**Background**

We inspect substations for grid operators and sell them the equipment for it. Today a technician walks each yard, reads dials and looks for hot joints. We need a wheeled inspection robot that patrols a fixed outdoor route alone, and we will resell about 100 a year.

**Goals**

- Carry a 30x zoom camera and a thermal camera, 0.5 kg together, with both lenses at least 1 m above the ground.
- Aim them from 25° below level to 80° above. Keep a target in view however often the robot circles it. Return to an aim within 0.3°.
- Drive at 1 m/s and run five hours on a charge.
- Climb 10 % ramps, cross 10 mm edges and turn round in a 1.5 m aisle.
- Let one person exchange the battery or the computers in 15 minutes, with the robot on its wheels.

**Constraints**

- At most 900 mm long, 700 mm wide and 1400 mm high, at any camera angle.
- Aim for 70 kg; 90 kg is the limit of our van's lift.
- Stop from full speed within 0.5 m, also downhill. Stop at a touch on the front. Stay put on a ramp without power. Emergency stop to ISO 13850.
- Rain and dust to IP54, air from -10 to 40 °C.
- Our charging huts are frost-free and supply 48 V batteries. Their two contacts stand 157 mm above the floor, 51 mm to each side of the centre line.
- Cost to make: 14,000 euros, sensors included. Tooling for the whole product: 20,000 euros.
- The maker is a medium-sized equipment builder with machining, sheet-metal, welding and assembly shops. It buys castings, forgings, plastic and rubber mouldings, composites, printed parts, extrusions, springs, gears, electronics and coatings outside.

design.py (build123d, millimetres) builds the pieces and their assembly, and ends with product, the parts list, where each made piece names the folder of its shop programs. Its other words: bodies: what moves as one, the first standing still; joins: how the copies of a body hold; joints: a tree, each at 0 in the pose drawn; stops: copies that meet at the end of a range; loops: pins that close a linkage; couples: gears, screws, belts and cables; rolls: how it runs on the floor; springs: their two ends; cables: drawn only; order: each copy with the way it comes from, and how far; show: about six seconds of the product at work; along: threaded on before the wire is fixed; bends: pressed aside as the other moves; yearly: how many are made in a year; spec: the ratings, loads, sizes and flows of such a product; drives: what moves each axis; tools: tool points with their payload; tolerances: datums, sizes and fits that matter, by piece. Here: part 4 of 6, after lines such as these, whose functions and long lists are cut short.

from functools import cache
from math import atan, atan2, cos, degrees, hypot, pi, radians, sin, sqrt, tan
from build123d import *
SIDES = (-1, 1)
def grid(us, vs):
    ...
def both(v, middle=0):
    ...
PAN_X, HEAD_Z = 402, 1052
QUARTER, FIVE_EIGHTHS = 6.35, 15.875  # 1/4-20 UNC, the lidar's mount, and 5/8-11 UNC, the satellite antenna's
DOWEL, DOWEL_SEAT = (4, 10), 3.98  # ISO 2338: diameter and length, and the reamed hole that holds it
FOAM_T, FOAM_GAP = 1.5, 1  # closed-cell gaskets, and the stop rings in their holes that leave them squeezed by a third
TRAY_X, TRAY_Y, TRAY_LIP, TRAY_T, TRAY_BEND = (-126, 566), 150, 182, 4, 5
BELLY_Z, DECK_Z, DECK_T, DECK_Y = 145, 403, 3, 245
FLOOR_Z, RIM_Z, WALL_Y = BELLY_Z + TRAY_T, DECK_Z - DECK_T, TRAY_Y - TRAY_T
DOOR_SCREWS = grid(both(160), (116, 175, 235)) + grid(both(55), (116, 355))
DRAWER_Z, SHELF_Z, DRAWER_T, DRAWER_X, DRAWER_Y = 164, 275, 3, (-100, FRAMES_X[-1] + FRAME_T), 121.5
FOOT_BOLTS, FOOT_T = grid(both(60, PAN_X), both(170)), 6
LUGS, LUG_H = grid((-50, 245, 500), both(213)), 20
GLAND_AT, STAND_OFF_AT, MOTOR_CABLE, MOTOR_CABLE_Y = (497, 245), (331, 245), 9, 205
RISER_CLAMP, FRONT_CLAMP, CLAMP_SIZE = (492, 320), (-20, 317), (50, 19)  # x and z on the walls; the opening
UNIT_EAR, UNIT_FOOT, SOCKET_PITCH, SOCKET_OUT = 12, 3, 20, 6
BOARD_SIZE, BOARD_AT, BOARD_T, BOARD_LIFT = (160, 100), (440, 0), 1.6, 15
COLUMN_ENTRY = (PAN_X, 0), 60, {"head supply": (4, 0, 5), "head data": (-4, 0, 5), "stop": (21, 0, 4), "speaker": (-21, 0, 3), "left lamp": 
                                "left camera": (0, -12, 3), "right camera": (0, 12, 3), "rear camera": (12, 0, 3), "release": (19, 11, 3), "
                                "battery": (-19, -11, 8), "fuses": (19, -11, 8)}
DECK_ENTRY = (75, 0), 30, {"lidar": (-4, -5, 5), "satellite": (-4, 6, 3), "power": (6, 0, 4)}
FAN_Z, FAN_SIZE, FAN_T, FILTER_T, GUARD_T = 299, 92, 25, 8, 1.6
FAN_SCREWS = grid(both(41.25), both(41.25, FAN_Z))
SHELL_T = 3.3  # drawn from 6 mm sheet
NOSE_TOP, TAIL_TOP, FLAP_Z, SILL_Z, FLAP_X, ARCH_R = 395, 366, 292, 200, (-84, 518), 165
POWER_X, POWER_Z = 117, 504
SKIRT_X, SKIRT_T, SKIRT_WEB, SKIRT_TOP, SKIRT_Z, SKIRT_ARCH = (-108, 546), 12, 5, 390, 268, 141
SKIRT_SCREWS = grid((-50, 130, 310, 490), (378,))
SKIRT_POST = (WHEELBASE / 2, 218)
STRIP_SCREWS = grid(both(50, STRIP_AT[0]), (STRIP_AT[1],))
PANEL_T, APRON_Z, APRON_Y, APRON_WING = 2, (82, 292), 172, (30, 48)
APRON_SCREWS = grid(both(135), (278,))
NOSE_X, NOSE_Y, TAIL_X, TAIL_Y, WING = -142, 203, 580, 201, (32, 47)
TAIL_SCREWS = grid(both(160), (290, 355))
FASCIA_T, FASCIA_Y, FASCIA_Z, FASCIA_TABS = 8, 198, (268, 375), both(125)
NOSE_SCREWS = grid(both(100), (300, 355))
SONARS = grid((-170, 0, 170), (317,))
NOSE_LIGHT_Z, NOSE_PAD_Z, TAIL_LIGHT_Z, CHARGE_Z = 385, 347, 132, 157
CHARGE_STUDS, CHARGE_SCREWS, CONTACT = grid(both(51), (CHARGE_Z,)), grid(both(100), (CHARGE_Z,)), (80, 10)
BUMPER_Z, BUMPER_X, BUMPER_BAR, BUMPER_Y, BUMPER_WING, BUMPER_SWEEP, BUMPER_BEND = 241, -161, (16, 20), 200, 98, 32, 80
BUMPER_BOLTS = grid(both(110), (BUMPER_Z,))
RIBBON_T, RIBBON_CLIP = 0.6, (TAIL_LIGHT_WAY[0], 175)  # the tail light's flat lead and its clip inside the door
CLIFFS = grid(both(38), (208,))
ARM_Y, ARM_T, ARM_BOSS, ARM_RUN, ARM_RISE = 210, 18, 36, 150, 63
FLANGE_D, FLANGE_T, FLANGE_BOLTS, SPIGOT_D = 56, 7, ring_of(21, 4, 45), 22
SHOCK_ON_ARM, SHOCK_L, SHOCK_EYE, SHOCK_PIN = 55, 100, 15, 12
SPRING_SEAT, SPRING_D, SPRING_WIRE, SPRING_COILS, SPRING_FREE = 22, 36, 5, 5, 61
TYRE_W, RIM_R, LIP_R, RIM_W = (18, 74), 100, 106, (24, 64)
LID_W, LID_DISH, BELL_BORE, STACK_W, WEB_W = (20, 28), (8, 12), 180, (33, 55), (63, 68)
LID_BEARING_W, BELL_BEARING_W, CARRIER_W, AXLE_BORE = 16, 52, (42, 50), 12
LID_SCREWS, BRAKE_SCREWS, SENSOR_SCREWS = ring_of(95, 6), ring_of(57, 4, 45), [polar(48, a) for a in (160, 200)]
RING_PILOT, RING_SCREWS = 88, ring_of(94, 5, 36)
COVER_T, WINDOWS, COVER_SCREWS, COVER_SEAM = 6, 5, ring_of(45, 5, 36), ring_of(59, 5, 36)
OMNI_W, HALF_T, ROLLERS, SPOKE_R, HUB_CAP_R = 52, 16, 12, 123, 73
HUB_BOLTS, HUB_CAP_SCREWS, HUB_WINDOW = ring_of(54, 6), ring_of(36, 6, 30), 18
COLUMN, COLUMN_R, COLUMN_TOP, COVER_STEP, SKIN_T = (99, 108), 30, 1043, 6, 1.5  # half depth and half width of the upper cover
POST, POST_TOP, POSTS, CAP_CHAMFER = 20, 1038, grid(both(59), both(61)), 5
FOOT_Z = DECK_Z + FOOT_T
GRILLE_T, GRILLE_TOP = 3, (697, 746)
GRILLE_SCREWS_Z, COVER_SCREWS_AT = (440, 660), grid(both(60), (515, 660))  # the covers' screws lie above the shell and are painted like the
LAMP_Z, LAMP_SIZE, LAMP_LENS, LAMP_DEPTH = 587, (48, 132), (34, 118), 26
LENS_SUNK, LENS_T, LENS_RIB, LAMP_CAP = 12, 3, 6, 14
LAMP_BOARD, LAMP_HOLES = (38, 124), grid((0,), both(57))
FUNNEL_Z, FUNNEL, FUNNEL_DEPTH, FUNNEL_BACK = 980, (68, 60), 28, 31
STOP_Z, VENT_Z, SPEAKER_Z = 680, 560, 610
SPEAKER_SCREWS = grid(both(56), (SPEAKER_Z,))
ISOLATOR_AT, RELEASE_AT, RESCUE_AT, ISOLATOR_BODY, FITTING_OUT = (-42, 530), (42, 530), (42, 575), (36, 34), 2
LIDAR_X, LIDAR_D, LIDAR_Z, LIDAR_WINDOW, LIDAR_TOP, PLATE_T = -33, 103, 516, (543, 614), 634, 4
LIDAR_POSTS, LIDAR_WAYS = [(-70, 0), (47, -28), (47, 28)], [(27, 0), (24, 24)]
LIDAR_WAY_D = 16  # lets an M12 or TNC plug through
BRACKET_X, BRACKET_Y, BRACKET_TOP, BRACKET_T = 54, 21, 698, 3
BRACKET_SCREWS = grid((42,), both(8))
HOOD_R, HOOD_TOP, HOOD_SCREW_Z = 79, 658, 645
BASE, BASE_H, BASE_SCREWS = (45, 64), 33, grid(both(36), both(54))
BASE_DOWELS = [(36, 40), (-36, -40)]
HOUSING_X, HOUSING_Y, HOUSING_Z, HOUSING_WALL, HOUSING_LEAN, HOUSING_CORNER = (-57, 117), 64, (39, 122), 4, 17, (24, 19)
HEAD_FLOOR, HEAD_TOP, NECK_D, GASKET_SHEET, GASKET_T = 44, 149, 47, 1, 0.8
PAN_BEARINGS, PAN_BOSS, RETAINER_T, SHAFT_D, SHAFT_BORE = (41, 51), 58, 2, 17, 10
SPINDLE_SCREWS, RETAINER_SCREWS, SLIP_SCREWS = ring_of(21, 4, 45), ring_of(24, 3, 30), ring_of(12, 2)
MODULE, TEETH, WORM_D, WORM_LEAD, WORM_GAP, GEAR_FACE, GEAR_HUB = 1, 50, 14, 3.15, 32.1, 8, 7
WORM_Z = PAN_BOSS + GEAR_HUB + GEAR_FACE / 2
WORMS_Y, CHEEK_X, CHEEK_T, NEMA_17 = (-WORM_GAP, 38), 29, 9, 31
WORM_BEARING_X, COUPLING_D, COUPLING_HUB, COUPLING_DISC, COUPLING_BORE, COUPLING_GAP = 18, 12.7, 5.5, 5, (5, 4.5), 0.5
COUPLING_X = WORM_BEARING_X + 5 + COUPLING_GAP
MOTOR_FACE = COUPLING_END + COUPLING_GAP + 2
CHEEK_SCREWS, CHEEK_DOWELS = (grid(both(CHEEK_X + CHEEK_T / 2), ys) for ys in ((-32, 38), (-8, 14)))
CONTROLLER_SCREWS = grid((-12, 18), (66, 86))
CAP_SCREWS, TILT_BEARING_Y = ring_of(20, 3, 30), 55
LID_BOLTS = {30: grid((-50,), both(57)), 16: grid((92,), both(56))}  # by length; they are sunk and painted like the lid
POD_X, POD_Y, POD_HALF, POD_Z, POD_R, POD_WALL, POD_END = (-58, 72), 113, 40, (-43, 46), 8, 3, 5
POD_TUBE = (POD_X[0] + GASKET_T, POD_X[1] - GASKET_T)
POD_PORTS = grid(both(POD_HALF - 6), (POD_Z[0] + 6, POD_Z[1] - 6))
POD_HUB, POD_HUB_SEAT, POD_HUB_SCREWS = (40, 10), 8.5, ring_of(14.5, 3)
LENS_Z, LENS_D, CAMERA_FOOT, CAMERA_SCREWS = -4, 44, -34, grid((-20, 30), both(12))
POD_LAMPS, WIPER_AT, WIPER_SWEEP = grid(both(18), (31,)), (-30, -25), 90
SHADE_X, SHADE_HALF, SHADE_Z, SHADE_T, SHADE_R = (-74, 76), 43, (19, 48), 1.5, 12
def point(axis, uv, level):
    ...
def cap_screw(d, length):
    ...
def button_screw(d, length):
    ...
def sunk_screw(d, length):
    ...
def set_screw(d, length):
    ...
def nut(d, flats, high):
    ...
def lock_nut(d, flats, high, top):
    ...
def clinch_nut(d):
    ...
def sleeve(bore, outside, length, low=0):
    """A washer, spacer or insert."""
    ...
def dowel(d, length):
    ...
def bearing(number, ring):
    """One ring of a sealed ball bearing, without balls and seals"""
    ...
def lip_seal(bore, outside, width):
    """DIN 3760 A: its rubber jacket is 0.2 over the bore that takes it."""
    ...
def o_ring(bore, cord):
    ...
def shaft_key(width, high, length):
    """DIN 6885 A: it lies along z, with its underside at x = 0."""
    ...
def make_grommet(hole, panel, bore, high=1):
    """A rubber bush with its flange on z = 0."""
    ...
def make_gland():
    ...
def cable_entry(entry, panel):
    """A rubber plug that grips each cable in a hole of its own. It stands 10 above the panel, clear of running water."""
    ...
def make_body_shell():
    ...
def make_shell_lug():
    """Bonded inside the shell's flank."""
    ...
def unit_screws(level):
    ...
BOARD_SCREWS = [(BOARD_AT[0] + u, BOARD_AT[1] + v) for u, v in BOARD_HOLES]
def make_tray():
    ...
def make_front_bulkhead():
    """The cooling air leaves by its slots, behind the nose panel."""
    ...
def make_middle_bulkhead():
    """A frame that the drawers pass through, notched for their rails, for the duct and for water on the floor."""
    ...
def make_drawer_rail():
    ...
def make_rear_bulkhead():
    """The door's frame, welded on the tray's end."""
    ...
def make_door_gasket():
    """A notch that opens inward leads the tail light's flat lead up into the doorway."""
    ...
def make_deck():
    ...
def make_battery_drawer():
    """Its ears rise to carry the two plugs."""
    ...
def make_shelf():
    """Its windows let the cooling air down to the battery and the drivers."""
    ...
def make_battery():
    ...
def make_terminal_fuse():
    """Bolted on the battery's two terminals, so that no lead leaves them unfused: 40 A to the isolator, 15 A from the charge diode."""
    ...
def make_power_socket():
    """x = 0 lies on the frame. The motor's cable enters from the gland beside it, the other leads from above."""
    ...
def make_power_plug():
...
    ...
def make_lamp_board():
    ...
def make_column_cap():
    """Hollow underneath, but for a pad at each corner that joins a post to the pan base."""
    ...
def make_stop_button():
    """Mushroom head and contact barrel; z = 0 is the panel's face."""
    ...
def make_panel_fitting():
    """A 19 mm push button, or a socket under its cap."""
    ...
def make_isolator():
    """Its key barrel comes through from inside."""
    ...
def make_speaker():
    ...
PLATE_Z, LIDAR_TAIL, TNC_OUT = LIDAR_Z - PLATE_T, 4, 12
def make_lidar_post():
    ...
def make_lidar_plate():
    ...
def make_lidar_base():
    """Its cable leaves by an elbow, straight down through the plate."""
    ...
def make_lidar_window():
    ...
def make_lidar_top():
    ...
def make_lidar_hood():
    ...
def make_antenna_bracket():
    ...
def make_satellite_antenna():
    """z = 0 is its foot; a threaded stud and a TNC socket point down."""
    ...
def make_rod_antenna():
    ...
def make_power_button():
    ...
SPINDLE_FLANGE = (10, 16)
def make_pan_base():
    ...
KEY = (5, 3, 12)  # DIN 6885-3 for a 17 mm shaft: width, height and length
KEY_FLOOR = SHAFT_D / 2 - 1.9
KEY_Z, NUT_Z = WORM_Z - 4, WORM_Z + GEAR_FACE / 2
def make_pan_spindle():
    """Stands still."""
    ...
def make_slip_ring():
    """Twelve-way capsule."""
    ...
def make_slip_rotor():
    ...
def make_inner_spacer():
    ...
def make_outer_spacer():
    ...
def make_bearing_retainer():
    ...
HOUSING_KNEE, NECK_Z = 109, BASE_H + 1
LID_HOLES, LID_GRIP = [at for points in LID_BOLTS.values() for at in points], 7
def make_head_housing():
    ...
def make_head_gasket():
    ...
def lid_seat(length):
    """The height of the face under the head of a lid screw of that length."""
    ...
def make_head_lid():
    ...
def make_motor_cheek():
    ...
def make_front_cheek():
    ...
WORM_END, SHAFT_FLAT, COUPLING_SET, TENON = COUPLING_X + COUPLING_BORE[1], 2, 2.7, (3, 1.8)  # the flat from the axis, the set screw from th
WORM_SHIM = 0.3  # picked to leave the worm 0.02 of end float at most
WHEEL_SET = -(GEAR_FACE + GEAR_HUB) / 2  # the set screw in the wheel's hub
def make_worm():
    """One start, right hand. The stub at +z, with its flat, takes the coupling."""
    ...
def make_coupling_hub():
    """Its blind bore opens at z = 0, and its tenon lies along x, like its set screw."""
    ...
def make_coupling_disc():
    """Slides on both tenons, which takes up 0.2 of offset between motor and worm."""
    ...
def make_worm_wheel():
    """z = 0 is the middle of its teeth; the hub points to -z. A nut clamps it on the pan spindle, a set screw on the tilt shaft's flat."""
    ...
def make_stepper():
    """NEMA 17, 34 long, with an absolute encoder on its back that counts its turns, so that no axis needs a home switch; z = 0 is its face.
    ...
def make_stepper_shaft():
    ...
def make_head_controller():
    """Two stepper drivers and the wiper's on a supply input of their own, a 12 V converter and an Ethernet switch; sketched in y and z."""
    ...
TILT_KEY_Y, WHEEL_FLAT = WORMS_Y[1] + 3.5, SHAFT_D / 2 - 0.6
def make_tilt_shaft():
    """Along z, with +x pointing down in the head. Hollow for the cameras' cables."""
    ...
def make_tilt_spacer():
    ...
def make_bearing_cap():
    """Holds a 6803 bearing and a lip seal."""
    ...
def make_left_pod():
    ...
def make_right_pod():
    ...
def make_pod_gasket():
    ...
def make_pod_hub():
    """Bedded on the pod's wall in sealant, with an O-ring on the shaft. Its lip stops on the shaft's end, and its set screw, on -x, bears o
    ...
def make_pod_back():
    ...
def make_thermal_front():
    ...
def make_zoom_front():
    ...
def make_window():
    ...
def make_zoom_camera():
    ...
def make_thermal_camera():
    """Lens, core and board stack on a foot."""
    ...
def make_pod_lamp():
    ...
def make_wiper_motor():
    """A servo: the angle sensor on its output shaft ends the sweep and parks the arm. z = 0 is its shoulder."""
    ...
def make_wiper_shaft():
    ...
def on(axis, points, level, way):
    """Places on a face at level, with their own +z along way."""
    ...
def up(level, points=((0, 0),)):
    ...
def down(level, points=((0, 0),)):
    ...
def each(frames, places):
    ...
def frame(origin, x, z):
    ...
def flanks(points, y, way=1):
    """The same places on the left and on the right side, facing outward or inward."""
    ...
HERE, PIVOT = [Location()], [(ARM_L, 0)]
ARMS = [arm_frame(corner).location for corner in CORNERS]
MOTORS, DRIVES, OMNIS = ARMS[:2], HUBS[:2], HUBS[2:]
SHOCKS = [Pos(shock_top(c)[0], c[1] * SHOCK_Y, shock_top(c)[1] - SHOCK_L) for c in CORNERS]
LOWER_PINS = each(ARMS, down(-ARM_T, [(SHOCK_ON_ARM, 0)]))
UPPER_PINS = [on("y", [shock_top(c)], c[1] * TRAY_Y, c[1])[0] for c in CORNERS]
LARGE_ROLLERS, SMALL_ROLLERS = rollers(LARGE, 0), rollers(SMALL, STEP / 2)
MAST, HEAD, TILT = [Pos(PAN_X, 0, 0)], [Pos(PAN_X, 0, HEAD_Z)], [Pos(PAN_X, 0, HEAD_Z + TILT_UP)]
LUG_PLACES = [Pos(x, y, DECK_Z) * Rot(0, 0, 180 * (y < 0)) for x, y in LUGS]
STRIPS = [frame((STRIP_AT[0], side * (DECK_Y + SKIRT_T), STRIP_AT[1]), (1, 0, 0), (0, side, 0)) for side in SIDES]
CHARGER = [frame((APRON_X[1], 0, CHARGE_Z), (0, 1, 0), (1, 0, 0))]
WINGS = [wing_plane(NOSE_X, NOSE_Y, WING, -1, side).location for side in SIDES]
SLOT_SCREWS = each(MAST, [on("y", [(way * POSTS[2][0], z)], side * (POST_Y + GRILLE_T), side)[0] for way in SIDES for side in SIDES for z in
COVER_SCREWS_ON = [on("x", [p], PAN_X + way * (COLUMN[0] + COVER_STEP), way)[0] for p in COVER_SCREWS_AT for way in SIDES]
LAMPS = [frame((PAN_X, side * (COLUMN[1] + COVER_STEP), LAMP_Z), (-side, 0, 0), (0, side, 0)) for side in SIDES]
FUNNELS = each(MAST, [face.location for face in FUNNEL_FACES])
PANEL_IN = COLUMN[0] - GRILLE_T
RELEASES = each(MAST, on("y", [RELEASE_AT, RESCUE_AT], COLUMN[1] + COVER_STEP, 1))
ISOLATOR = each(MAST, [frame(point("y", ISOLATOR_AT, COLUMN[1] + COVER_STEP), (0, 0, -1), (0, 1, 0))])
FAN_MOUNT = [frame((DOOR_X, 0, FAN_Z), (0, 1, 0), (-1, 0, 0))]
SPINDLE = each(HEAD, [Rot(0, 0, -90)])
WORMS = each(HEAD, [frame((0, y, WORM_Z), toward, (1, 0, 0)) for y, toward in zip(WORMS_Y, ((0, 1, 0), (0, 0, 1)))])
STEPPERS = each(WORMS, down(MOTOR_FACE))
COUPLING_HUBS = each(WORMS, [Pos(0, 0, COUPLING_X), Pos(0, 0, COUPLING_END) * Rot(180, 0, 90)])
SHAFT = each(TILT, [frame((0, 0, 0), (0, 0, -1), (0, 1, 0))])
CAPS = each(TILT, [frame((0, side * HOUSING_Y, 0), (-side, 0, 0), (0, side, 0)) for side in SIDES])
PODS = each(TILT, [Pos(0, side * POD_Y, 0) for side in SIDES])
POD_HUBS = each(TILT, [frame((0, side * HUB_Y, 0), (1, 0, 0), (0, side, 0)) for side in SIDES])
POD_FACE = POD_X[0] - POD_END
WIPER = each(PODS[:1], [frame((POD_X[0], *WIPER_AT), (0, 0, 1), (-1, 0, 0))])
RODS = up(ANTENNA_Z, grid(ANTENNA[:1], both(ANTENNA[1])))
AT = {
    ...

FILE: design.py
    "Driver screw": up(DRAWER_Z + UNIT_FOOT, unit_screws(DRAWER_Z)),
    "Computer screw": up(SHELF_Z + UNIT_FOOT, unit_screws(SHELF_Z)),
    "Safety board": up(SHELF_Z + BOARD_LIFT, [BOARD_AT]),
    "Board spacer": up(SHELF_Z, BOARD_SCREWS),
    "Board screw": up(SHELF_Z + BOARD_LIFT + BOARD_T, BOARD_SCREWS),
    # suspension
    "Pivot stud": each(ARMS, up(TRAY_Y - ARM_Y, PIVOT)),
    "Stud screw": each(each(ARMS, up(0, PIVOT)), down(WALL_Y - ARM_Y, FLANGE_BOLTS)),
    "Swing arm": ARMS,
    "Pivot bush": each(ARMS, up(0, PIVOT) + down(-ARM_BOSS, PIVOT)),
    "Pivot washer": each(ARMS, up(STUD_END + TRAY_Y - ARM_Y, PIVOT)),
    "Pivot screw": each(ARMS, up(STUD_END + TRAY_Y - ARM_Y + 3, PIVOT)),
    "Axle screw": each(ARMS, down(-ARM_T, FLANGE_BOLTS)),
    "Shock body": SHOCKS,
    "Preload nut": each(SHOCKS, up(SHOCK_L - SPRING_SEAT)),
    "Shock rod": SHOCKS,
    "Shock buffer": SHOCKS,
    "Spring": each(SHOCKS, up(SPRING_SEAT)),
    "Shock pin": LOWER_PINS + UPPER_PINS,
    "Shock washer": each(LOWER_PINS + UPPER_PINS, up(SHOCK_PIN_L)),
    "Shock screw": each(LOWER_PINS + UPPER_PINS, up(SHOCK_PIN_L + 1.6)),
    "Shock nut": each(UPPER_PINS, down(-TRAY_T)),
    # drive wheels
    "Motor axle": MOTORS,
    "Axle key": each(MOTORS, [Pos(AXLE_KEY[2], 0, KEY_W)]),
    "Axle clip": each(MOTORS, up(CLIP_W)),
    "Axle grommet": each(MOTORS, down(-10)),
    "Stator carrier": MOTORS,
    "Stator": MOTORS,
    "Magnet ring": DRIVES,
    "Brake magnet": MOTORS,
    "Brake disc": DRIVES,
    "Brake screw": each(MOTORS, up(CARRIER_W[1], BRAKE_SCREWS)),
    "Sensor board": MOTORS,
    "Sensor screw": each(MOTORS, up(CARRIER_W[1] + BOARD_T, SENSOR_SCREWS)),
    "Encoder ring": each(DRIVES, up(ENCODER_W)),
    "Motor lid": DRIVES,
    "Lid seal": each(DRIVES, up(10)),
    "Lid O-ring": each(DRIVES, up(RIM_W[0] + 2.9)),
    "Lid bearing inner": each(MOTORS, up(LID_BEARING_W)),
    "Lid bearing outer": each(DRIVES, up(LID_BEARING_W)),
    "Motor bell": DRIVES,
    "Bell bearing inner": each(MOTORS, up(BELL_BEARING_W)),
    "Bell bearing outer": each(DRIVES, up(BELL_BEARING_W)),
    "Lid screw": each(DRIVES, down(LID_W[0], LID_SCREWS)),
    "Tyre": DRIVES,
    "Rim ring": DRIVES,
    "Ring screw": each(DRIVES, up(WEB_W[1], RING_SCREWS)),
    "Wheel cover": each(DRIVES, up(WEB_W[1])),
    "Window rim": each(DRIVES, [Pos(0, 0, WEB_W[1]) * Rot(0, 0, 360 * k / WINDOWS) for k in range(WINDOWS)]),
    "Cover screw": each(DRIVES, up(WEB_W[1] + COVER_T, COVER_SCREWS)),
    # omni wheels
    "Omni axle": ARMS[2:],
    "Hub half": each(OMNIS, down(OMNI_W) + up(OMNI_W)),
    "Hub bearing inner": each(OMNIS, up(OMNI_BEARINGS[0]) + up(OMNI_BEARINGS[1])),
    "Hub bearing outer": each(OMNIS, up(OMNI_BEARINGS[0]) + up(OMNI_BEARINGS[1])),
    "Hub spacer": each(OMNIS, up(OMNI_BEARINGS[0] + 12)),
    "Hub washer": each(OMNIS, up(OMNI_W + HALF_T)),
    "Hub screw": each(OMNIS, up(OMNI_W + HALF_T + 3)),
    "Hub bolt": each(OMNIS, up(OMNI_W + HALF_T, HUB_BOLTS)),
    "Hub nut": each(OMNIS, down(OMNI_W - HALF_T, HUB_BOLTS)),
    "Large roller": LARGE_ROLLERS,
    "Large sleeve": LARGE_ROLLERS,
    "Large pin": each(LARGE_ROLLERS, up(-20)),
    "Small roller": SMALL_ROLLERS,
    "Small sleeve": SMALL_ROLLERS,
    "Small pin": each(SMALL_ROLLERS, up(-12)),
    "Hub cap": each(OMNIS, up(OMNI_W + HALF_T)),
    "Hub cap insert": each(OMNIS, down(OMNI_W + HALF_T, HUB_CAP_SCREWS[::2])),
    "Hub cap screw": each(OMNIS, down(OMNI_W - HALF_T, HUB_CAP_SCREWS[::2])),
    # nose, tail and skirts
    "Front apron": HERE,
    "Rear apron": HERE,
    "Apron screw": on("x", APRON_SCREWS, APRON_X[0], -1),
    "Door gasket": [Pos(DOOR_X - FOAM_T, 0, 0)],
    "Door stop ring": on("x", DOOR_SCREWS + TAIL_SCREWS, DOOR_X, -1),
    "Door screw": on("x", DOOR_SCREWS, APRON_X[1], 1),
    "Fan filter": FAN_MOUNT,
    "Fan": each(FAN_MOUNT, up(FILTER_T)),
    "Fan screw": on("x", FAN_SCREWS, APRON_X[1], 1),
    "Fan guard": each(FAN_MOUNT, up(FILTER_T + FAN_T)),

    "Fan nut": on("x", FAN_SCREWS, DOOR_X - FILTER_T - FAN_T - GUARD_T, -1),
    "Ribbon clip": [frame(point("x", RIBBON_CLIP, DOOR_X), (0, 0, 1), (-1, 0, 0))],
    "Bumper bar": up(BUMPER_Z),
    "Bumper strip": up(BUMPER_Z),
    "Bumper post": on("x", BUMPER_BOLTS, APRON_X[0], -1),
    "Bumper bolt": on("x", BUMPER_BOLTS, TRAY_X[0] + TRAY_T, 1),
    "Cliff sensor": [frame((APRON_X[0], y, z), (0, 0, 1), (-1, 0, 0)) for y, z in CLIFFS],
    "Cliff nut": on("x", CLIFFS, TRAY_X[0] + TRAY_T, 1),
    "Nose panel": HERE,
    "Fascia": HERE,
    "Fascia insert": on("x", NOSE_SCREWS, NOSE_X, 1),
    "Sonar": on("x", SONARS, NOSE_X - FASCIA_T, -1),
    "Nose spacer": on("x", NOSE_SCREWS, TRAY_X[0], -1),
    "Nose screw": on("x", NOSE_SCREWS, TRAY_X[0] + TRAY_T, 1),
    "Nose light": [frame((NOSE_X, 0, NOSE_LIGHT_Z), (0, 1, 0), (-1, 0, 0))],
    "Corner lens": [WINGS[0] * Pos(5, NOSE_TOP - 3, 3) * Rot(180, 0, 0), WINGS[1] * Pos(5, 3 - NOSE_TOP, 0)],
    "Nose pad": [WINGS[0] * Pos(5, NOSE_PAD_Z, LENS_T) * Rot(180, 0, 0), WINGS[1] * Pos(5, -NOSE_PAD_Z, 0)],
    "Tail panel": HERE,
    "Tail spacer": on("x", TAIL_SCREWS, APRON_X[1], 1),
    "Tail screw": on("x", TAIL_SCREWS, TAIL_X, 1),
    "Tail light": [frame((APRON_X[1], 0, TAIL_LIGHT_Z), (0, 1, 0), (1, 0, 0))],
    "Charge block": CHARGER,
    "Charge contact": each(CHARGER, up(0, [(y, 0) for y, _ in CHARGE_STUDS])),
    "Charge nut": each(CHARGER, down(-CHARGE_SLEEVE, [(y, 0) for y, _ in CHARGE_STUDS])),
    "Charge screw": on("x", CHARGE_SCREWS, DOOR_X, -1),
    "Left skirt": HERE,
    "Right skirt": HERE,
    "Skirt screw": flanks(SKIRT_SCREWS, DECK_Y + SKIRT_WEB),
    "Skirt post": flanks([SKIRT_POST], TRAY_Y),
    "Skirt post screw": flanks([SKIRT_POST], WALL_Y, -1) + flanks([SKIRT_POST], DECK_Y + SKIRT_WEB),
    "Side strip": STRIPS,
    "Strip insert": flanks(STRIP_SCREWS, DECK_Y + SKIRT_T, -1),
    "Strip screw": flanks(STRIP_SCREWS, DECK_Y, -1),
    # shell
    "Body shell": HERE,
    "Shell lug": LUG_PLACES,
    "Lug insert": down(DECK_Z, LUGS),
    "Lug screw": down(RIM_Z, LUGS),
    "Rod antenna": RODS,
    "Antenna nut": each(RODS, down(-SHELL_T)),
    "Power button": [Pos(POWER_X, 0, POWER_Z)],
    "Power nut": down(POWER_Z - SHELL_T, [(POWER_X, 0)]),
    # column
    "Column foot": each(MAST, up(DECK_Z)),
    "Foot bolt": up(FOOT_Z, FOOT_BOLTS),
    "Column collar": each(MAST, up(FOOT_Z)),
    "Column post": each(MAST, up(FOOT_Z, POSTS)),
    "Post screw": each(MAST, down(DECK_Z, POSTS)),
    "Grille": MAST,
    "Rear panel": MAST,
    "Panel nut": [place for way in SIDES for place in on("x", COVER_SCREWS_AT, PAN_X + way * PANEL_IN, -way)],
    "Slot nut": [Pos(place.position) * frame((0, 0, 0), (1, 0, 0), (0, place.position.Y, 0)) * Pos(0, 0, -GRILLE_T - 1.8) for place in SLOT_SCREWS],
    "Slot screw": SLOT_SCREWS,
    "Speaker": [frame((PAN_X - PANEL_IN, 0, SPEAKER_Z), (0, 1, 0), (1, 0, 0))],
    "Speaker screw": on("x", SPEAKER_SCREWS, PAN_X - PANEL_IN + 3, 1),
    "Stop button": on("x", [(0, STOP_Z)], PAN_X + COLUMN[0], 1),
    "Stop nut": on("x", [(0, STOP_Z)], PAN_X + PANEL_IN, -1),
    "Left cover": MAST,
    "Right cover": MAST,
    "Cover spacer": each(COVER_SCREWS_ON, up(-COVER_STEP)),
    "Column screw": COVER_SCREWS_ON,
    "Left bead": MAST,
    "Right bead": MAST,
    "Left seal": MAST,
    "Right seal": MAST,
    "Release button": RELEASES[:1],
    "Rescue socket": RELEASES[1:],
    "Release nut": each(RELEASES, down(-SKIN_T)),
    "Isolator": ISOLATOR,
    "Isolator nut": ISOLATOR,
    "Lamp bezel": LAMPS,
    "Red lens": each(LAMPS, up(-LENS_SUNK)),
    "Blue lens": each(LAMPS, [Pos(0, 0, -LENS_SUNK) * Rot(0, 0, 180)]),
    "Lamp board": each(LAMPS, up(-LAMP_DEPTH - BOARD_T)),
    "Lamp insert": each(LAMPS, down(-LAMP_DEPTH, LAMP_HOLES)),
    "Lamp screw": each(LAMPS, down(-LAMP_DEPTH - BOARD_T, LAMP_HOLES)),
    "Lamp cap": LAMPS,
    "Upper cover": MAST,
    "Funnel": FUNNELS,
    "Funnel insert": each(FUNNELS, down(-FUNNEL_BACK, CAMERA_HOLES)),
    "Lens O-ring": each(FUNNELS, up(0.6 - FUNNEL_BACK)),
    "Column camera": each(FUNNELS, up(-FUNNEL_BACK)),
    "Funnel screw": each(FUNNELS, down(-FUNNEL_BACK - BOARD_T, CAMERA_HOLES)),
    "Column cap": HEAD,
    "Cap washer": each(HEAD, up(0, POSTS)),
    "Cap screw": each(HEAD, up(1.6, POSTS)),
    # lidar and satellite antenna
    "Lidar post": up(DECK_Z, LIDAR_POSTS),
    "Lidar post screw": down(RIM_Z, LIDAR_POSTS),
    "Lidar pin": up(LIDAR_Z + 5, LIDAR_POSTS[:1]),
    "Lidar plate": HERE,
    "Lidar grommet": down(PLATE_Z, LIDAR_WAYS[:1]),
    "Aerial grommet": down(PLATE_Z, LIDAR_WAYS[1:]),
    "Plate screw": up(LIDAR_Z, LIDAR_POSTS[1:]),
    "Lidar base": [Pos(LIDAR_X, 0, LIDAR_Z)],
    "Lidar window": [Pos(LIDAR_X, 0, LIDAR_WINDOW[0])],
    "Lidar top": [Pos(LIDAR_X, 0, LIDAR_WINDOW[1])],
    "Lidar screw": down(PLATE_Z, [(LIDAR_X, 0)]),
    "Lidar hood": [Pos(LIDAR_X, 0, 0)],
    "Hood insert": on("x", [(0, HOOD_SCREW_Z)], BRACKET_X - BRACKET_T, 1),
    "Hood screw": on("x", [(0, HOOD_SCREW_Z)], BRACKET_X, 1),
    "Antenna bracket": HERE,
    "Bracket screw": down(PLATE_Z, BRACKET_SCREWS),
    "Bracket nut": up(LIDAR_Z + BRACKET_T, BRACKET_SCREWS),
    "Satellite antenna": [Pos(LIDAR_X, 0, BRACKET_TOP)],
    "Satellite nut": down(BRACKET_TOP - BRACKET_T, [(LIDAR_X, 0)]),
    # pan axis
    "Pan base": HEAD,
    "Base dowel": each(HEAD, up(-DOWEL[1] / 2, BASE_DOWELS)),
    "Base screw": each(HEAD, up(6, BASE_SCREWS)),
    "Pan spindle": SPINDLE,
    "Spindle screw": each(HEAD, down(SPINDLE_FLANGE[0], SPINDLE_SCREWS)),
    "Slip ring": each(SPINDLE, up(SPINDLE_FLANGE[0])),
    "Slip rotor": each(SPINDLE, up(SPINDLE_FLANGE[0])),
    "Slip screw": each(SPINDLE, down(SPINDLE_FLANGE[0] - 2, SLIP_SCREWS)),
    "Head housing": HEAD,
    "Pan seal": each(HEAD, up(NECK_Z)),
    "Pan bearing inner": each(HEAD, up(PAN_BEARINGS[0]) + up(PAN_BEARINGS[1])),
    "Pan bearing outer": each(HEAD, up(PAN_BEARINGS[0]) + up(PAN_BEARINGS[1])),
    "Inner spacer": each(HEAD, up(PAN_BEARINGS[0] + 7)),
    "Outer spacer": each(HEAD, up(PAN_BEARINGS[0] + 7)),
    "Bearing retainer": each(HEAD, up(PAN_BOSS)),
    "Retainer screw": each(HEAD, up(PAN_BOSS + RETAINER_T, RETAINER_SCREWS)),
    "Worm wheel": each(SPINDLE, up(WORM_Z)) + each(SHAFT, down(WORMS_Y[1])),
    "Wheel key": [SPINDLE[0] * Pos(KEY_FLOOR, 0, KEY_Z), SHAFT[0] * Pos(KEY_FLOOR, 0, TILT_KEY_Y)],
    "Wheel set screw": each(SHAFT, on("x", [(0, WORMS_Y[1] - WHEEL_SET)], -WHEEL_FLAT - 6, -1)),
    "Spindle nut": each(HEAD, up(NUT_Z)),
    "Motor cheek": each(HEAD, [Pos(CHEEK_X, 0, 0)]),
    "Front cheek": each(HEAD, [Pos(-CHEEK_X, 0, 0)]),
    "Cheek screw": each(HEAD, down(HOUSING_Z[0], CHEEK_SCREWS)),
    "Cheek dowel": each(HEAD, up(HEAD_FLOOR - DOWEL[1] / 2, CHEEK_DOWELS)),
    "Worm": WORMS,
    "Coupling hub": COUPLING_HUBS,
    "Coupling disc": each(WORMS, up(COUPLING_X + COUPLING_HUB)),
    "Worm set screw": each(COUPLING_HUBS, on("x", [(0, COUPLING_SET)], SHAFT_FLAT + 4, 1)),
    "Worm shim": each(WORMS, up(-CHEEK_X)),
    "Worm bearing inner": each(WORMS, up(WORM_BEARING_X)) + each(WORMS, down(-CHEEK_X)),
    "Worm bearing outer": each(WORMS, up(WORM_BEARING_X)) + each(WORMS, down(-CHEEK_X)),
    "Stepper": STEPPERS,
    "Stepper shaft": each(STEPPERS, [Rot(0, 0, 90)]),
    "Stepper screw": each(STEPPERS, up(MOTOR_FACE - CHEEK_X, grid(both(NEMA_17 / 2), both(NEMA_17 / 2)))),
    "Head controller": each(HEAD, [Pos(-CHEEK_X - CHEEK_T - 3, 0, 0)]),
    "Controller spacer": each(HEAD, on("x", CONTROLLER_SCREWS, -CHEEK_X - CHEEK_T, -1)),
    "Controller screw": each(HEAD, on("x", CONTROLLER_SCREWS, -CHEEK_X - CHEEK_T - 3 - BOARD_T, -1)),
    "Head gasket": each(HEAD, up(HOUSING_Z[1])),
    "Lid stop ring": each(HEAD, up(HOUSING_Z[1], LID_HOLES)),
    "Head lid": HEAD,
    "Head lid screw": each(HEAD, up(lid_seat(30), LID_BOLTS[30])),
    "Short lid screw": each(HEAD, up(lid_seat(16), LID_BOLTS[16])),
    # tilt axis and pods
    "Tilt shaft": SHAFT,
    "Tilt spacer": each(SHAFT, up(WORMS_Y[1] + GEAR_FACE / 2 + GEAR_HUB)),
    "Bearing cap": CAPS,
    "Tilt seal": each(CAPS, down(1)),
    "Cap O-ring": each(CAPS, up(-2)),
    "Tilt bearing inner": each(CAPS, up(TILT_BEARING_Y - HOUSING_Y)),
    "Tilt bearing outer": each(CAPS, up(TILT_BEARING_Y - HOUSING_Y)),
    "Bearing cap screw": each(CAPS, up(2.6, CAP_SCREWS)),
    "Left pod": PODS[:1],
    "Right pod": PODS[1:],
    "Pod hub": POD_HUBS,
    "Hub O-ring": each(POD_HUBS, up(1.05)),
    "Pod gasket": each(PODS, [frame((x, 0, 0), (0, 1, 0), (1, 0, 0)) for x in (POD_TUBE[0] - GASKET_SHEET, POD_TUBE[1])]),
    "Pod hub screw": each(POD_HUBS, down(-POD_WALL, POD_HUB_SCREWS)),
    "Pod set screw": each(POD_HUBS, on("x", [(0, POD_HUB[1] / 2)], -11 - SHAFT_D / 2, -1)),
    "Zoom camera": PODS[:1],
    "Thermal camera": PODS[1:],
    "Camera screw": each(PODS, down(POD_Z[0], CAMERA_SCREWS)),
    "Zoom front": each(PODS[:1], [Pos(POD_X[0], 0, 0)]),
    "Thermal front": each(PODS[1:], [Pos(POD_X[0], 0, 0)]),
    "Pod back": each(PODS, [Pos(POD_X[1], 0, 0)]),
    "Pod screw": each(PODS, on("x", POD_PORTS, POD_FACE, -1) + on("x", POD_PORTS, POD_X[1] + POD_END, 1)),
    "Zoom window": each(PODS[:1], on("x", [(0, LENS_Z)], POD_FACE + 2, -1)),
    "Thermal window": each(PODS[1:], on("x", [(0, LENS_Z)], POD_FACE + 2, -1)),
    "Pod lamp": each(PODS[:1], on("x", POD_LAMPS, POD_FACE, -1)),
    "Wiper motor": WIPER,
    "Wiper shaft": WIPER,
    "Wiper": each(WIPER, up(POD_END)),
    "Wiper blade": each(WIPER, up(POD_END)),
    "Sunshade": [pod * Pos(sum(SHADE_X) / 2, 0, 0) * Rot(0, 0, 180 * (side < 0)) for pod, side in zip(PODS, SIDES)],
}


if __name__ == "__main__":
    assembly = Compound(children=[
        *[place * make_tray() for place in AT["Tray"]],  # Tray
        *[place * clinch_nut(6) for place in AT["Lip nut"]],  # Lip nut
        *[place * make_front_bulkhead() for place in AT["Front bulkhead"]],  # Front bulkhead
        *[place * make_outlet_mat() for place in AT["Outlet mat"]],  # Outlet mat
        *[place * make_middle_bulkhead() for place in AT["Middle bulkhead"]],  # Middle bulkhead
        *[place * clinch_nut(5) for place in AT["Drawer nut"]],  # Drawer nut
        *[place * make_drawer_rail() for place in AT["Drawer rail"]],  # Drawer rail
        *[place * make_rear_bulkhead() for place in AT["Rear bulkhead"]],  # Rear bulkhead
        *[place * clinch_nut(4) for place in AT["Door nut"]],  # Door nut
        *[place * make_grommet(7, TRAY_T + PANEL_T, 3) for place in AT["Grommet"]],  # Grommet
        *[place * make_gland() for place in AT["Gland"]],  # Gland
        *[place * nut(16, 20, 4) for place in AT["Gland nut"]],  # Gland nut
        *[place * make_stand_off() for place in AT["Stand-off"]],  # Stand-off
        *[place * button_screw(5, 14) for place in AT["Stand-off screw"]],  # Stand-off screw
        *[place * make_power_socket() for place in AT["Power socket"]],  # Power socket
        *[place * sunk_screw(3, 10) for place in AT["Power socket screw"]],  # Power socket screw
        *[place * make_shelf_socket() for place in AT["Shelf socket"]],  # Shelf socket
        *[place * clinch_nut(4) for place in AT["Shelf socket nut"]],  # Shelf socket nut
        *[place * cap_screw(4, 10) for place in AT["Shelf socket screw"]],  # Shelf socket screw
        *[place * make_duct() for place in AT["Duct"]],  # Duct
        *[place * make_cable_clamp(*CLAMP_SIZE, 16) for place in AT["Harness clamp"]],  # Harness clamp
        *[place * make_deck() for place in AT["Deck"]],  # Deck
        *[place * clinch_nut(4) for place in AT["Deck nut"]],  # Deck nut
        *[place * make_grommet(14, DECK_T, 3) for place in AT["Deck grommet"]],  # Deck grommet
        *[place * cable_entry(DECK_ENTRY, DECK_T) for place in AT["Deck collar"]],  # Deck collar
        *[place * cap_screw(6, 12) for place in AT["Deck screw"]],  # Deck screw
        *[place * make_shelf() for place in AT["Shelf"]],  # Shelf
        *[place * clinch_nut(4) for place in AT["Shelf nut"]],  # Shelf nut
        *[place * make_battery_drawer() for place in AT["Battery drawer"]],  # Battery drawer
        *[place * cap_screw(5, 10) for place in AT["Drawer screw"]],  # Drawer screw
        *[place * make_battery() for place in AT["Battery"]],  # Battery
        *[place * button_screw(6, 12) for place in AT["Battery screw"]],  # Battery screw
        *[place * make_terminal_fuse() for place in AT["Terminal fuse"]],  # Terminal fuse
        *[place * cap_screw(5, 20) for place in AT["Terminal screw"]],  # Terminal screw
        *[place * make_power_plug() for place in AT["Power plug"]],  # Power plug
        *[place * cap_screw(3, 6) for place in AT["Power plug screw"]],  # Power plug screw
        *[place * make_shelf_plug() for place in AT["Shelf plug"]],  # Shelf plug
        *[place * make_cable_ring() for place in AT["Cable ring"]],  # Cable ring
        *[place * button_screw(4, 10) for place in AT["Shelf screw"]],  # Shelf screw
        *[place * make_unit("Motor driver") for place in AT["Motor driver"]],  # Motor driver
        *[place * make_unit("Converter 24 V") for place in AT["Converter 24 V"]],  # Converter 24 V
        *[place * make_unit("Converter 12 V") for place in AT["Converter 12 V"]],  # Converter 12 V
        *[place * make_unit("Contactor") for place in AT["Contactor"]],  # Contactor
        *[place * make_unit("Fuse block") for place in AT["Fuse block"]],  # Fuse block
        *[place * make_unit("Charge diode") for place in AT["Charge diode"]],  # Charge diode
        *[place * make_unit("Computer") for place in AT["Computer"]],  # Computer
        *[place * make_unit("AI module") for place in AT["AI module"]],  # AI module
        *[place * make_unit("Router") for place in AT["Router"]],  # Router
        *[place * make_unit("RTK receiver") for place in AT["RTK receiver"]],  # RTK receiver
        *[place * make_unit("Inertial unit") for place in AT["Inertial unit"]],  # Inertial unit
        *[place * cap_screw(3, 6) for place in AT["Driver screw"]],  # Driver screw
        *[place * cap_screw(4, 8) for place in AT["Computer screw"]],  # Computer screw
        *[place * make_safety_board() for place in AT["Safety board"]],  # Safety board
        *[place * sleeve(3.2, 6, 15) for place in AT["Board spacer"]],  # Board spacer
        *[place * cap_screw(3, 20) for place in AT["Board screw"]],  # Board screw
        *[place * make_pivot_stud() for place in AT["Pivot stud"]],  # Pivot stud
        *[place * cap_screw(6, 10) for place in AT["Stud screw"]],  # Stud screw
        *[place * make_swing_arm() for place in AT["Swing arm"]],  # Swing arm
        *[place * make_pivot_bush() for place in AT["Pivot bush"]],  # Pivot bush
        *[place * make_end_washer() for place in AT["Pivot washer"]],  # Pivot washer
        *[place * cap_screw(6, 14) for place in AT["Pivot screw"]],  # Pivot screw
        *[place * cap_screw(6, 25) for place in AT["Axle screw"]],  # Axle screw
        *[place * make_shock_body() for place in AT["Shock body"]],  # Shock body
        *[place * sleeve(24, SPRING_D + 1, 6) for place in AT["Preload nut"]],  # Preload nut
        *[place * make_shock_rod() for place in AT["Shock rod"]],  # Shock rod
        *[place * make_shock_buffer() for place in AT["Shock buffer"]],  # Shock buffer
        *[place * make_spring() for place in AT["Spring"]],  # Spring
        *[place * make_shock_pin() for place in AT["Shock pin"]],  # Shock pin
        *[place * sleeve(8.4, 16, 1.6) for place in AT["Shock washer"]],  # Shock washer
        *[place * button_screw(8, 45) for place in AT["Shock screw"]],  # Shock screw
        *[place * lock_nut(8, 13, 6.8, 9.2) for place in AT["Shock nut"]],  # Shock nut
        *[place * make_motor_axle() for place in AT["Motor axle"]],  # Motor axle
        *[place * shaft_key(AXLE_KEY[0], AXLE_KEY[0], AXLE_KEY[1]) for place in AT["Axle key"]],  # Axle key
        *[place * make_circlip() for place in AT["Axle clip"]],  # Axle clip
        *[place * make_grommet(AXLE_BORE, 8, MOTOR_CABLE) for place in AT["Axle grommet"]],  # Axle grommet
        *[place * make_stator_carrier() for place in AT["Stator carrier"]],  # Stator carrier
        *[place * make_stator() for place in AT["Stator"]],  # Stator
        *[place * make_magnet_ring() for place in AT["Magnet ring"]],  # Magnet ring
        *[place * make_brake_magnet() for place in AT["Brake magnet"]],  # Brake magnet
        *[place * make_brake_disc() for place in AT["Brake disc"]],  # Brake disc
        *[place * cap_screw(4, 14) for place in AT["Brake screw"]],  # Brake screw
        *[place * make_sensor_board() for place in AT["Sensor board"]],  # Sensor board
        *[place * button_screw(3, 8) for place in AT["Sensor screw"]],  # Sensor screw
        *[place * make_encoder_ring() for place in AT["Encoder ring"]],  # Encoder ring
        *[place * make_motor_lid() for place in AT["Motor lid"]],  # Motor lid
        *[place * lip_seal(30, 42, 5) for place in AT["Lid seal"]],  # Lid seal
        *[place * o_ring(177, 2) for place in AT["Lid O-ring"]],  # Lid O-ring
        *[place * bearing(6005, "inner") for place in AT["Lid bearing inner"]],  # Lid bearing inner
        *[place * bearing(6005, "outer") for place in AT["Lid bearing outer"]],  # Lid bearing outer
        *[place * make_motor_bell() for place in AT["Motor bell"]],  # Motor bell
        *[place * bearing(6004, "inner") for place in AT["Bell bearing inner"]],  # Bell bearing inner
        *[place * bearing(6004, "outer") for place in AT["Bell bearing outer"]],  # Bell bearing outer
        *[place * cap_screw(5, 14) for place in AT["Lid screw"]],  # Lid screw
        *[place * make_tyre() for place in AT["Tyre"]],  # Tyre
        *[place * make_rim_ring() for place in AT["Rim ring"]],  # Rim ring
        *[place * sunk_screw(4, 10) for place in AT["Ring screw"]],  # Ring screw
        *[place * make_wheel_cover() for place in AT["Wheel cover"]],  # Wheel cover
        *[place * make_window_rim() for place in AT["Window rim"]],  # Window rim
        *[place * sunk_screw(4, 10) for place in AT["Cover screw"]],  # Cover screw
        *[place * make_omni_axle() for place in AT["Omni axle"]],  # Omni axle
        *[place * make_hub_half() for place in AT["Hub half"]],  # Hub half
        *[place * bearing(6004, "inner") for place in AT["Hub bearing inner"]],  # Hub bearing inner
        *[place * bearing(6004, "outer") for place in AT["Hub bearing outer"]],  # Hub bearing outer
        *[place * make_hub_spacer() for place in AT["Hub spacer"]],  # Hub spacer
        *[place * make_end_washer() for place in AT["Hub washer"]],  # Hub washer
        *[place * button_screw(6, 16) for place in AT["Hub screw"]],  # Hub screw
        *[place * cap_screw(5, 40) for place in AT["Hub bolt"]],  # Hub bolt
        *[place * lock_nut(5, 8, 4.7, 6.2) for place in AT["Hub nut"]],  # Hub nut
        *[place * make_large_roller() for place in AT["Large roller"]],  # Large roller
        *[place * make_large_sleeve() for place in AT["Large sleeve"]],  # Large sleeve
        *[place * dowel(5, 40) for place in AT["Large pin"]],  # Large pin
        *[place * make_small_roller() for place in AT["Small roller"]],  # Small roller
        *[place * make_small_sleeve() for place in AT["Small sleeve"]],  # Small sleeve
        *[place * dowel(4, 24) for place in AT["Small pin"]],  # Small pin
        *[place * make_hub_cap() for place in AT["Hub cap"]],  # Hub cap
        *[place * sleeve(4, 5, 8, -8) for place in AT["Hub cap insert"]],  # Hub cap insert
        *[place * cap_screw(4, 40) for place in AT["Hub cap screw"]],  # Hub cap screw
        *[place * make_front_apron() for place in AT["Front apron"]],  # Front apron
        *[place * make_rear_apron() for place in AT["Rear apron"]],  # Rear apron
        *[place * button_screw(4, 6) for place in AT["Apron screw"]],  # Apron screw
        *[place * make_door_gasket() for place in AT["Door gasket"]],  # Door gasket
        *[place * sleeve(4.3, 9, FOAM_GAP) for place in AT["Door stop ring"]],  # Door stop ring
        *[place * button_screw(4, 10) for place in AT["Door screw"]],  # Door screw
        *[place * make_fan_filter() for place in AT["Fan filter"]],  # Fan filter
        *[place * make_fan() for place in AT["Fan"]],  # Fan
        *[place * button_screw(4, 45) for place in AT["Fan screw"]],  # Fan screw
        *[place * nut(4, 7, 3.2) for place in AT["Fan nut"]],  # Fan nut
        *[place * make_fan_guard() for place in AT["Fan guard"]],  # Fan guard
        *[place * make_cable_clamp(6, 2, 12) for place in AT["Ribbon clip"]],  # Ribbon clip
        *[place * make_bumper_bar() for place in AT["Bumper bar"]],  # Bumper bar
        *[place * make_bumper_strip() for place in AT["Bumper strip"]],  # Bumper strip
        *[place * make_bumper_post() for place in AT["Bumper post"]],  # Bumper post
        *[place * cap_screw(6, 40) for place in AT["Bumper bolt"]],  # Bumper bolt
        *[place * make_cliff_sensor() for place in AT["Cliff sensor"]],  # Cliff sensor
        *[place * nut(12, 17, 4) for place in AT["Cliff nut"]],  # Cliff nut
        *[place * make_nose_panel() for place in AT["Nose panel"]],  # Nose panel
        *[place * make_fascia() for place in AT["Fascia"]],  # Fascia
        *[place * sleeve(4, 5, 5, -5) for place in AT["Fascia insert"]],  # Fascia insert
        *[place * make_sonar() for place in AT["Sonar"]],  # Sonar
        *[place * sleeve(4.3, 9, 14) for place in AT["Nose spacer"]],  # Nose spacer
        *[place * cap_screw(4, 25) for place in AT["Nose screw"]],  # Nose screw
        *[place * make_light_bar(2 * FASCIA_Y, 14) for place in AT["Nose light"]],  # Nose light
        *[place * make_corner_lens() for place in AT["Corner lens"]],  # Corner lens
        *[place * make_nose_pad() for place in AT["Nose pad"]],  # Nose pad
        *[place * make_tail_panel() for place in AT["Tail panel"]],  # Tail panel
        *[place * sleeve(4.3, 9, TAIL_X - PANEL_T - APRON_X[1]) for place in AT["Tail spacer"]],  # Tail spacer
        *[place * button_screw(4, 16) for place in AT["Tail screw"]],  # Tail screw
        *[place * make_light_bar(370, 14) for place in AT["Tail light"]],  # Tail light
        *[place * make_charge_block() for place in AT["Charge block"]],  # Charge block
        *[place * make_charge_contact() for place in AT["Charge contact"]],  # Charge contact
        *[place * nut(5, 8, 4.7) for place in AT["Charge nut"]],  # Charge nut
        *[place * cap_screw(4, 6) for place in AT["Charge screw"]],  # Charge screw
        *[place * make_left_skirt() for place in AT["Left skirt"]],  # Left skirt
        *[place * make_right_skirt() for place in AT["Right skirt"]],  # Right skirt
        *[place * sunk_screw(4, 10) for place in AT["Skirt screw"]],  # Skirt screw
        *[place * make_skirt_post() for place in AT["Skirt post"]],  # Skirt post
        *[place * button_screw(5, 14) for place in AT["Skirt post screw"]],  # Skirt post screw
        *[place * make_side_strip() for place in AT["Side strip"]],  # Side strip
        *[place * sleeve(4, 5, 6, -6) for place in AT["Strip insert"]],  # Strip insert
        *[place * button_screw(4, 16) for place in AT["Strip screw"]],  # Strip screw
        *[place * make_body_shell() for place in AT["Body shell"]],  # Body shell
        *[place * make_shell_lug() for place in AT["Shell lug"]],  # Shell lug
        *[place * sleeve(5, 6, 8, -8) for place in AT["Lug insert"]],  # Lug insert
        *[place * cap_screw(5, 12) for place in AT["Lug screw"]],  # Lug screw
        *[place * make_rod_antenna() for place in AT["Rod antenna"]],  # Rod antenna
        *[place * nut(12, 17, 4) for place in AT["Antenna nut"]],  # Antenna nut
        *[place * make_power_button() for place in AT["Power button"]],  # Power button
        *[place * nut(19, 23, 4) for place in AT["Power nut"]],  # Power nut
        *[place * make_column_foot() for place in AT["Column foot"]],  # Column foot
        *[place * cap_screw(6, 20) for place in AT["Foot bolt"]],  # Foot bolt
        *[place * cable_entry(COLUMN_ENTRY, FOOT_T) for place in AT["Column collar"]],  # Column collar
        *[place * make_column_post() for place in AT["Column post"]],  # Column post
        *[place * sunk_screw(6, 20) for place in AT["Post screw"]],  # Post screw
        *[place * make_grille() for place in AT["Grille"]],  # Grille
        *[place * make_rear_panel() for place in AT["Rear panel"]],  # Rear panel
        *[place * clinch_nut(4) for place in AT["Panel nut"]],  # Panel nut
        *[place * make_slot_nut() for place in AT["Slot nut"]],  # Slot nut
        *[place * button_screw(4, 8) for place in AT["Slot screw"]],  # Slot screw
        *[place * make_speaker() for place in AT["Speaker"]],  # Speaker
        *[place * cap_screw(3, 6) for place in AT["Speaker screw"]],  # Speaker screw
        *[place * make_stop_button() for place in AT["Stop button"]],  # Stop button
        *[place * nut(22, 27, 5) for place in AT["Stop nut"]],  # Stop nut
        *[place * make_left_cover() for place in AT["Left cover"]],  # Left cover
        *[place * make_right_cover() for place in AT["Right cover"]],  # Right cover
        *[place * sleeve(4.3, 9, COVER_STEP - SKIN_T) for place in AT["Cover spacer"]],  # Cover spacer

        *[place * button_screw(4, 12) for place in AT["Column screw"]],  # Column screw
        *[place * make_left_bead() for place in AT["Left bead"]],  # Left bead
        *[place * make_right_bead() for place in AT["Right bead"]],  # Right bead
        *[place * make_waist_seal(-1) for place in AT["Left seal"]],  # Left seal
        *[place * make_waist_seal(1) for place in AT["Right seal"]],  # Right seal
        *[place * make_panel_fitting() for place in AT["Release button"]],  # Release button
        *[place * make_panel_fitting() for place in AT["Rescue socket"]],  # Rescue socket
        *[place * nut(19, 23, 4) for place in AT["Release nut"]],  # Release nut
        *[place * make_isolator() for place in AT["Isolator"]],  # Isolator
        *[place * nut(22, 27, FITTING_OUT) for place in AT["Isolator nut"]],  # Isolator nut
        *[place * make_lamp_bezel() for place in AT["Lamp bezel"]],  # Lamp bezel
        *[place * make_lamp_lens() for place in AT["Red lens"]],  # Red lens
        *[place * make_lamp_lens() for place in AT["Blue lens"]],  # Blue lens
        *[place * make_lamp_board() for place in AT["Lamp board"]],  # Lamp board
        *[place * sleeve(3, 4, 4, -4) for place in AT["Lamp insert"]],  # Lamp insert
        *[place * button_screw(3, 6) for place in AT["Lamp screw"]],  # Lamp screw
        *[place * make_lamp_cap() for place in AT["Lamp cap"]],  # Lamp cap
        *[place * make_upper_cover() for place in AT["Upper cover"]],  # Upper cover
        *[place * make_funnel() for place in AT["Funnel"]],  # Funnel
        *[place * sleeve(3, 4, 4, -4) for place in AT["Funnel insert"]],  # Funnel insert
        *[place * o_ring(12, 1.5) for place in AT["Lens O-ring"]],  # Lens O-ring
        *[place * make_column_camera() for place in AT["Column camera"]],  # Column camera
        *[place * button_screw(3, 5) for place in AT["Funnel screw"]],  # Funnel screw
        *[place * make_column_cap() for place in AT["Column cap"]],  # Column cap
        *[place * sleeve(6.4, 12, 1.6) for place in AT["Cap washer"]],  # Cap washer
        *[place * cap_screw(6, 30) for place in AT["Cap screw"]],  # Cap screw
        *[place * make_lidar_post() for place in AT["Lidar post"]],  # Lidar post
        *[place * button_screw(5, 12) for place in AT["Lidar post screw"]],  # Lidar post screw
        *[place * set_screw(5, 16) for place in AT["Lidar pin"]],  # Lidar pin
        *[place * make_lidar_plate() for place in AT["Lidar plate"]],  # Lidar plate
        *[place * make_grommet(LIDAR_WAY_D, PLATE_T, 5) for place in AT["Lidar grommet"]],  # Lidar grommet
        *[place * make_grommet(LIDAR_WAY_D, PLATE_T, 3) for place in AT["Aerial grommet"]],  # Aerial grommet
        *[place * button_screw(5, 12) for place in AT["Plate screw"]],  # Plate screw
        *[place * make_lidar_base() for place in AT["Lidar base"]],  # Lidar base
        *[place * make_lidar_window() for place in AT["Lidar window"]],  # Lidar window
        *[place * make_lidar_top() for place in AT["Lidar top"]],  # Lidar top
        *[place * button_screw(QUARTER, 12.7) for place in AT["Lidar screw"]],  # Lidar screw
        *[place * make_lidar_hood() for place in AT["Lidar hood"]],  # Lidar hood
        *[place * sleeve(5, 6, 8, -8) for place in AT["Hood insert"]],  # Hood insert
        *[place * button_screw(5, 10) for place in AT["Hood screw"]],  # Hood screw
        *[place * make_antenna_bracket() for place in AT["Antenna bracket"]],  # Antenna bracket
        *[place * sunk_screw(4, 12) for place in AT["Bracket screw"]],  # Bracket screw
        *[place * nut(4, 7, 3.2) for place in AT["Bracket nut"]],  # Bracket nut
        *[place * make_satellite_antenna() for place in AT["Satellite antenna"]],  # Satellite antenna
        *[place * nut(FIVE_EIGHTHS, 23.8, 9.5) for place in AT["Satellite nut"]],  # Satellite nut
        *[place * make_pan_base() for place in AT["Pan base"]],  # Pan base
        *[place * dowel(*DOWEL) for place in AT["Base dowel"]],  # Base dowel
        *[place * cap_screw(6, 16) for place in AT["Base screw"]],  # Base screw
        *[place * make_pan_spindle() for place in AT["Pan spindle"]],  # Pan spindle
        *[place * cap_screw(4, 12) for place in AT["Spindle screw"]],  # Spindle screw
        *[place * make_slip_ring() for place in AT["Slip ring"]],  # Slip ring
        *[place * make_slip_rotor() for place in AT["Slip rotor"]],  # Slip rotor
        *[place * button_screw(3, 6) for place in AT["Slip screw"]],  # Slip screw
        *[place * make_head_housing() for place in AT["Head housing"]],  # Head housing
        *[place * lip_seal(28, 35, 4) for place in AT["Pan seal"]],  # Pan seal
        *[place * bearing(6805, "inner") for place in AT["Pan bearing inner"]],  # Pan bearing inner
        *[place * bearing(6805, "outer") for place in AT["Pan bearing outer"]],  # Pan bearing outer
        *[place * make_inner_spacer() for place in AT["Inner spacer"]],  # Inner spacer
        *[place * make_outer_spacer() for place in AT["Outer spacer"]],  # Outer spacer
        *[place * make_bearing_retainer() for place in AT["Bearing retainer"]],  # Bearing retainer
        *[place * button_screw(3, 8) for place in AT["Retainer screw"]],  # Retainer screw
        *[place * make_worm_wheel() for place in AT["Worm wheel"]],  # Worm wheel
        *[place * shaft_key(*KEY) for place in AT["Wheel key"]],  # Wheel key
        *[place * set_screw(4, 6) for place in AT["Wheel set screw"]],  # Wheel set screw
        *[place * nut(16, 24, 6) for place in AT["Spindle nut"]],  # Spindle nut
        *[place * make_motor_cheek() for place in AT["Motor cheek"]],  # Motor cheek
        *[place * make_front_cheek() for place in AT["Front cheek"]],  # Front cheek
        *[place * button_screw(4, 12) for place in AT["Cheek screw"]],  # Cheek screw
        *[place * dowel(*DOWEL) for place in AT["Cheek dowel"]],  # Cheek dowel
        *[place * make_worm() for place in AT["Worm"]],  # Worm
        *[place * make_coupling_hub() for place in AT["Coupling hub"]],  # Coupling hub
        *[place * make_coupling_disc() for place in AT["Coupling disc"]],  # Coupling disc
        *[place * set_screw(3, 4) for place in AT["Worm set screw"]],  # Worm set screw
        *[place * sleeve(10.1, 13, WORM_SHIM) for place in AT["Worm shim"]],  # Worm shim
        *[place * bearing(6800, "inner") for place in AT["Worm bearing inner"]],  # Worm bearing inner
        *[place * bearing(6800, "outer") for place in AT["Worm bearing outer"]],  # Worm bearing outer
        *[place * make_stepper() for place in AT["Stepper"]],  # Stepper
        *[place * make_stepper_shaft() for place in AT["Stepper shaft"]],  # Stepper shaft
        *[place * cap_screw(3, 16) for place in AT["Stepper screw"]],  # Stepper screw
        *[place * make_head_controller() for place in AT["Head controller"]],  # Head controller
        *[place * sleeve(3.2, 6, 3) for place in AT["Controller spacer"]],  # Controller spacer
        *[place * button_screw(3, 10) for place in AT["Controller screw"]],  # Controller screw
        *[place * make_head_gasket() for place in AT["Head gasket"]],  # Head gasket
        *[place * sleeve(3.2, 6, FOAM_GAP) for place in AT["Lid stop ring"]],  # Lid stop ring
        *[place * make_head_lid() for place in AT["Head lid"]],  # Head lid
        *[place * cap_screw(3, 30) for place in AT["Head lid screw"]],  # Head lid screw
        *[place * cap_screw(3, 16) for place in AT["Short lid screw"]],  # Short lid screw
        *[place * make_tilt_shaft() for place in AT["Tilt shaft"]],  # Tilt shaft
        *[place * make_tilt_spacer() for place in AT["Tilt spacer"]],  # Tilt spacer
        *[place * make_bearing_cap() for place in AT["Bearing cap"]],  # Bearing cap
        *[place * lip_seal(17, 24, 4) for place in AT["Tilt seal"]],  # Tilt seal
        *[place * o_ring(28.5, 1.5) for place in AT["Cap O-ring"]],  # Cap O-ring
        *[place * bearing(6803, "inner") for place in AT["Tilt bearing inner"]],  # Tilt bearing inner
        *[place * bearing(6803, "outer") for place in AT["Tilt bearing outer"]],  # Tilt bearing outer
        *[place * sunk_screw(3, 6) for place in AT["Bearing cap screw"]],  # Bearing cap screw
        *[place * make_left_pod() for place in AT["Left pod"]],  # Left pod
        *[place * make_right_pod() for place in AT["Right pod"]],  # Right pod
        *[place * make_pod_hub() for place in AT["Pod hub"]],  # Pod hub
        *[place * o_ring(SHAFT_D, 1.5) for place in AT["Hub O-ring"]],  # Hub O-ring
        *[place * make_pod_gasket() for place in AT["Pod gasket"]],  # Pod gasket
        *[place * sunk_screw(3, 10) for place in AT["Pod hub screw"]],  # Pod hub screw
        *[place * set_screw(5, 12) for place in AT["Pod set screw"]],  # Pod set screw
        *[place * make_zoom_camera() for place in AT["Zoom camera"]],  # Zoom camera
        *[place * make_thermal_camera() for place in AT["Thermal camera"]],  # Thermal camera
        *[place * sunk_screw(3, 14) for place in AT["Camera screw"]],  # Camera screw
        *[place * make_zoom_front() for place in AT["Zoom front"]],  # Zoom front
        *[place * make_thermal_front() for place in AT["Thermal front"]],  # Thermal front
        *[place * make_pod_back() for place in AT["Pod back"]],  # Pod back
        *[place * sunk_screw(3, 12) for place in AT["Pod screw"]],  # Pod screw
        *[place * make_window() for place in AT["Zoom window"]],  # Zoom window
        *[place * make_window() for place in AT["Thermal window"]],  # Thermal window
        *[place * make_pod_lamp() for place in AT["Pod lamp"]],  # Pod lamp
        *[place * make_wiper_motor() for place in AT["Wiper motor"]],  # Wiper motor
        *[place * make_wiper_shaft() for place in AT["Wiper shaft"]],  # Wiper shaft
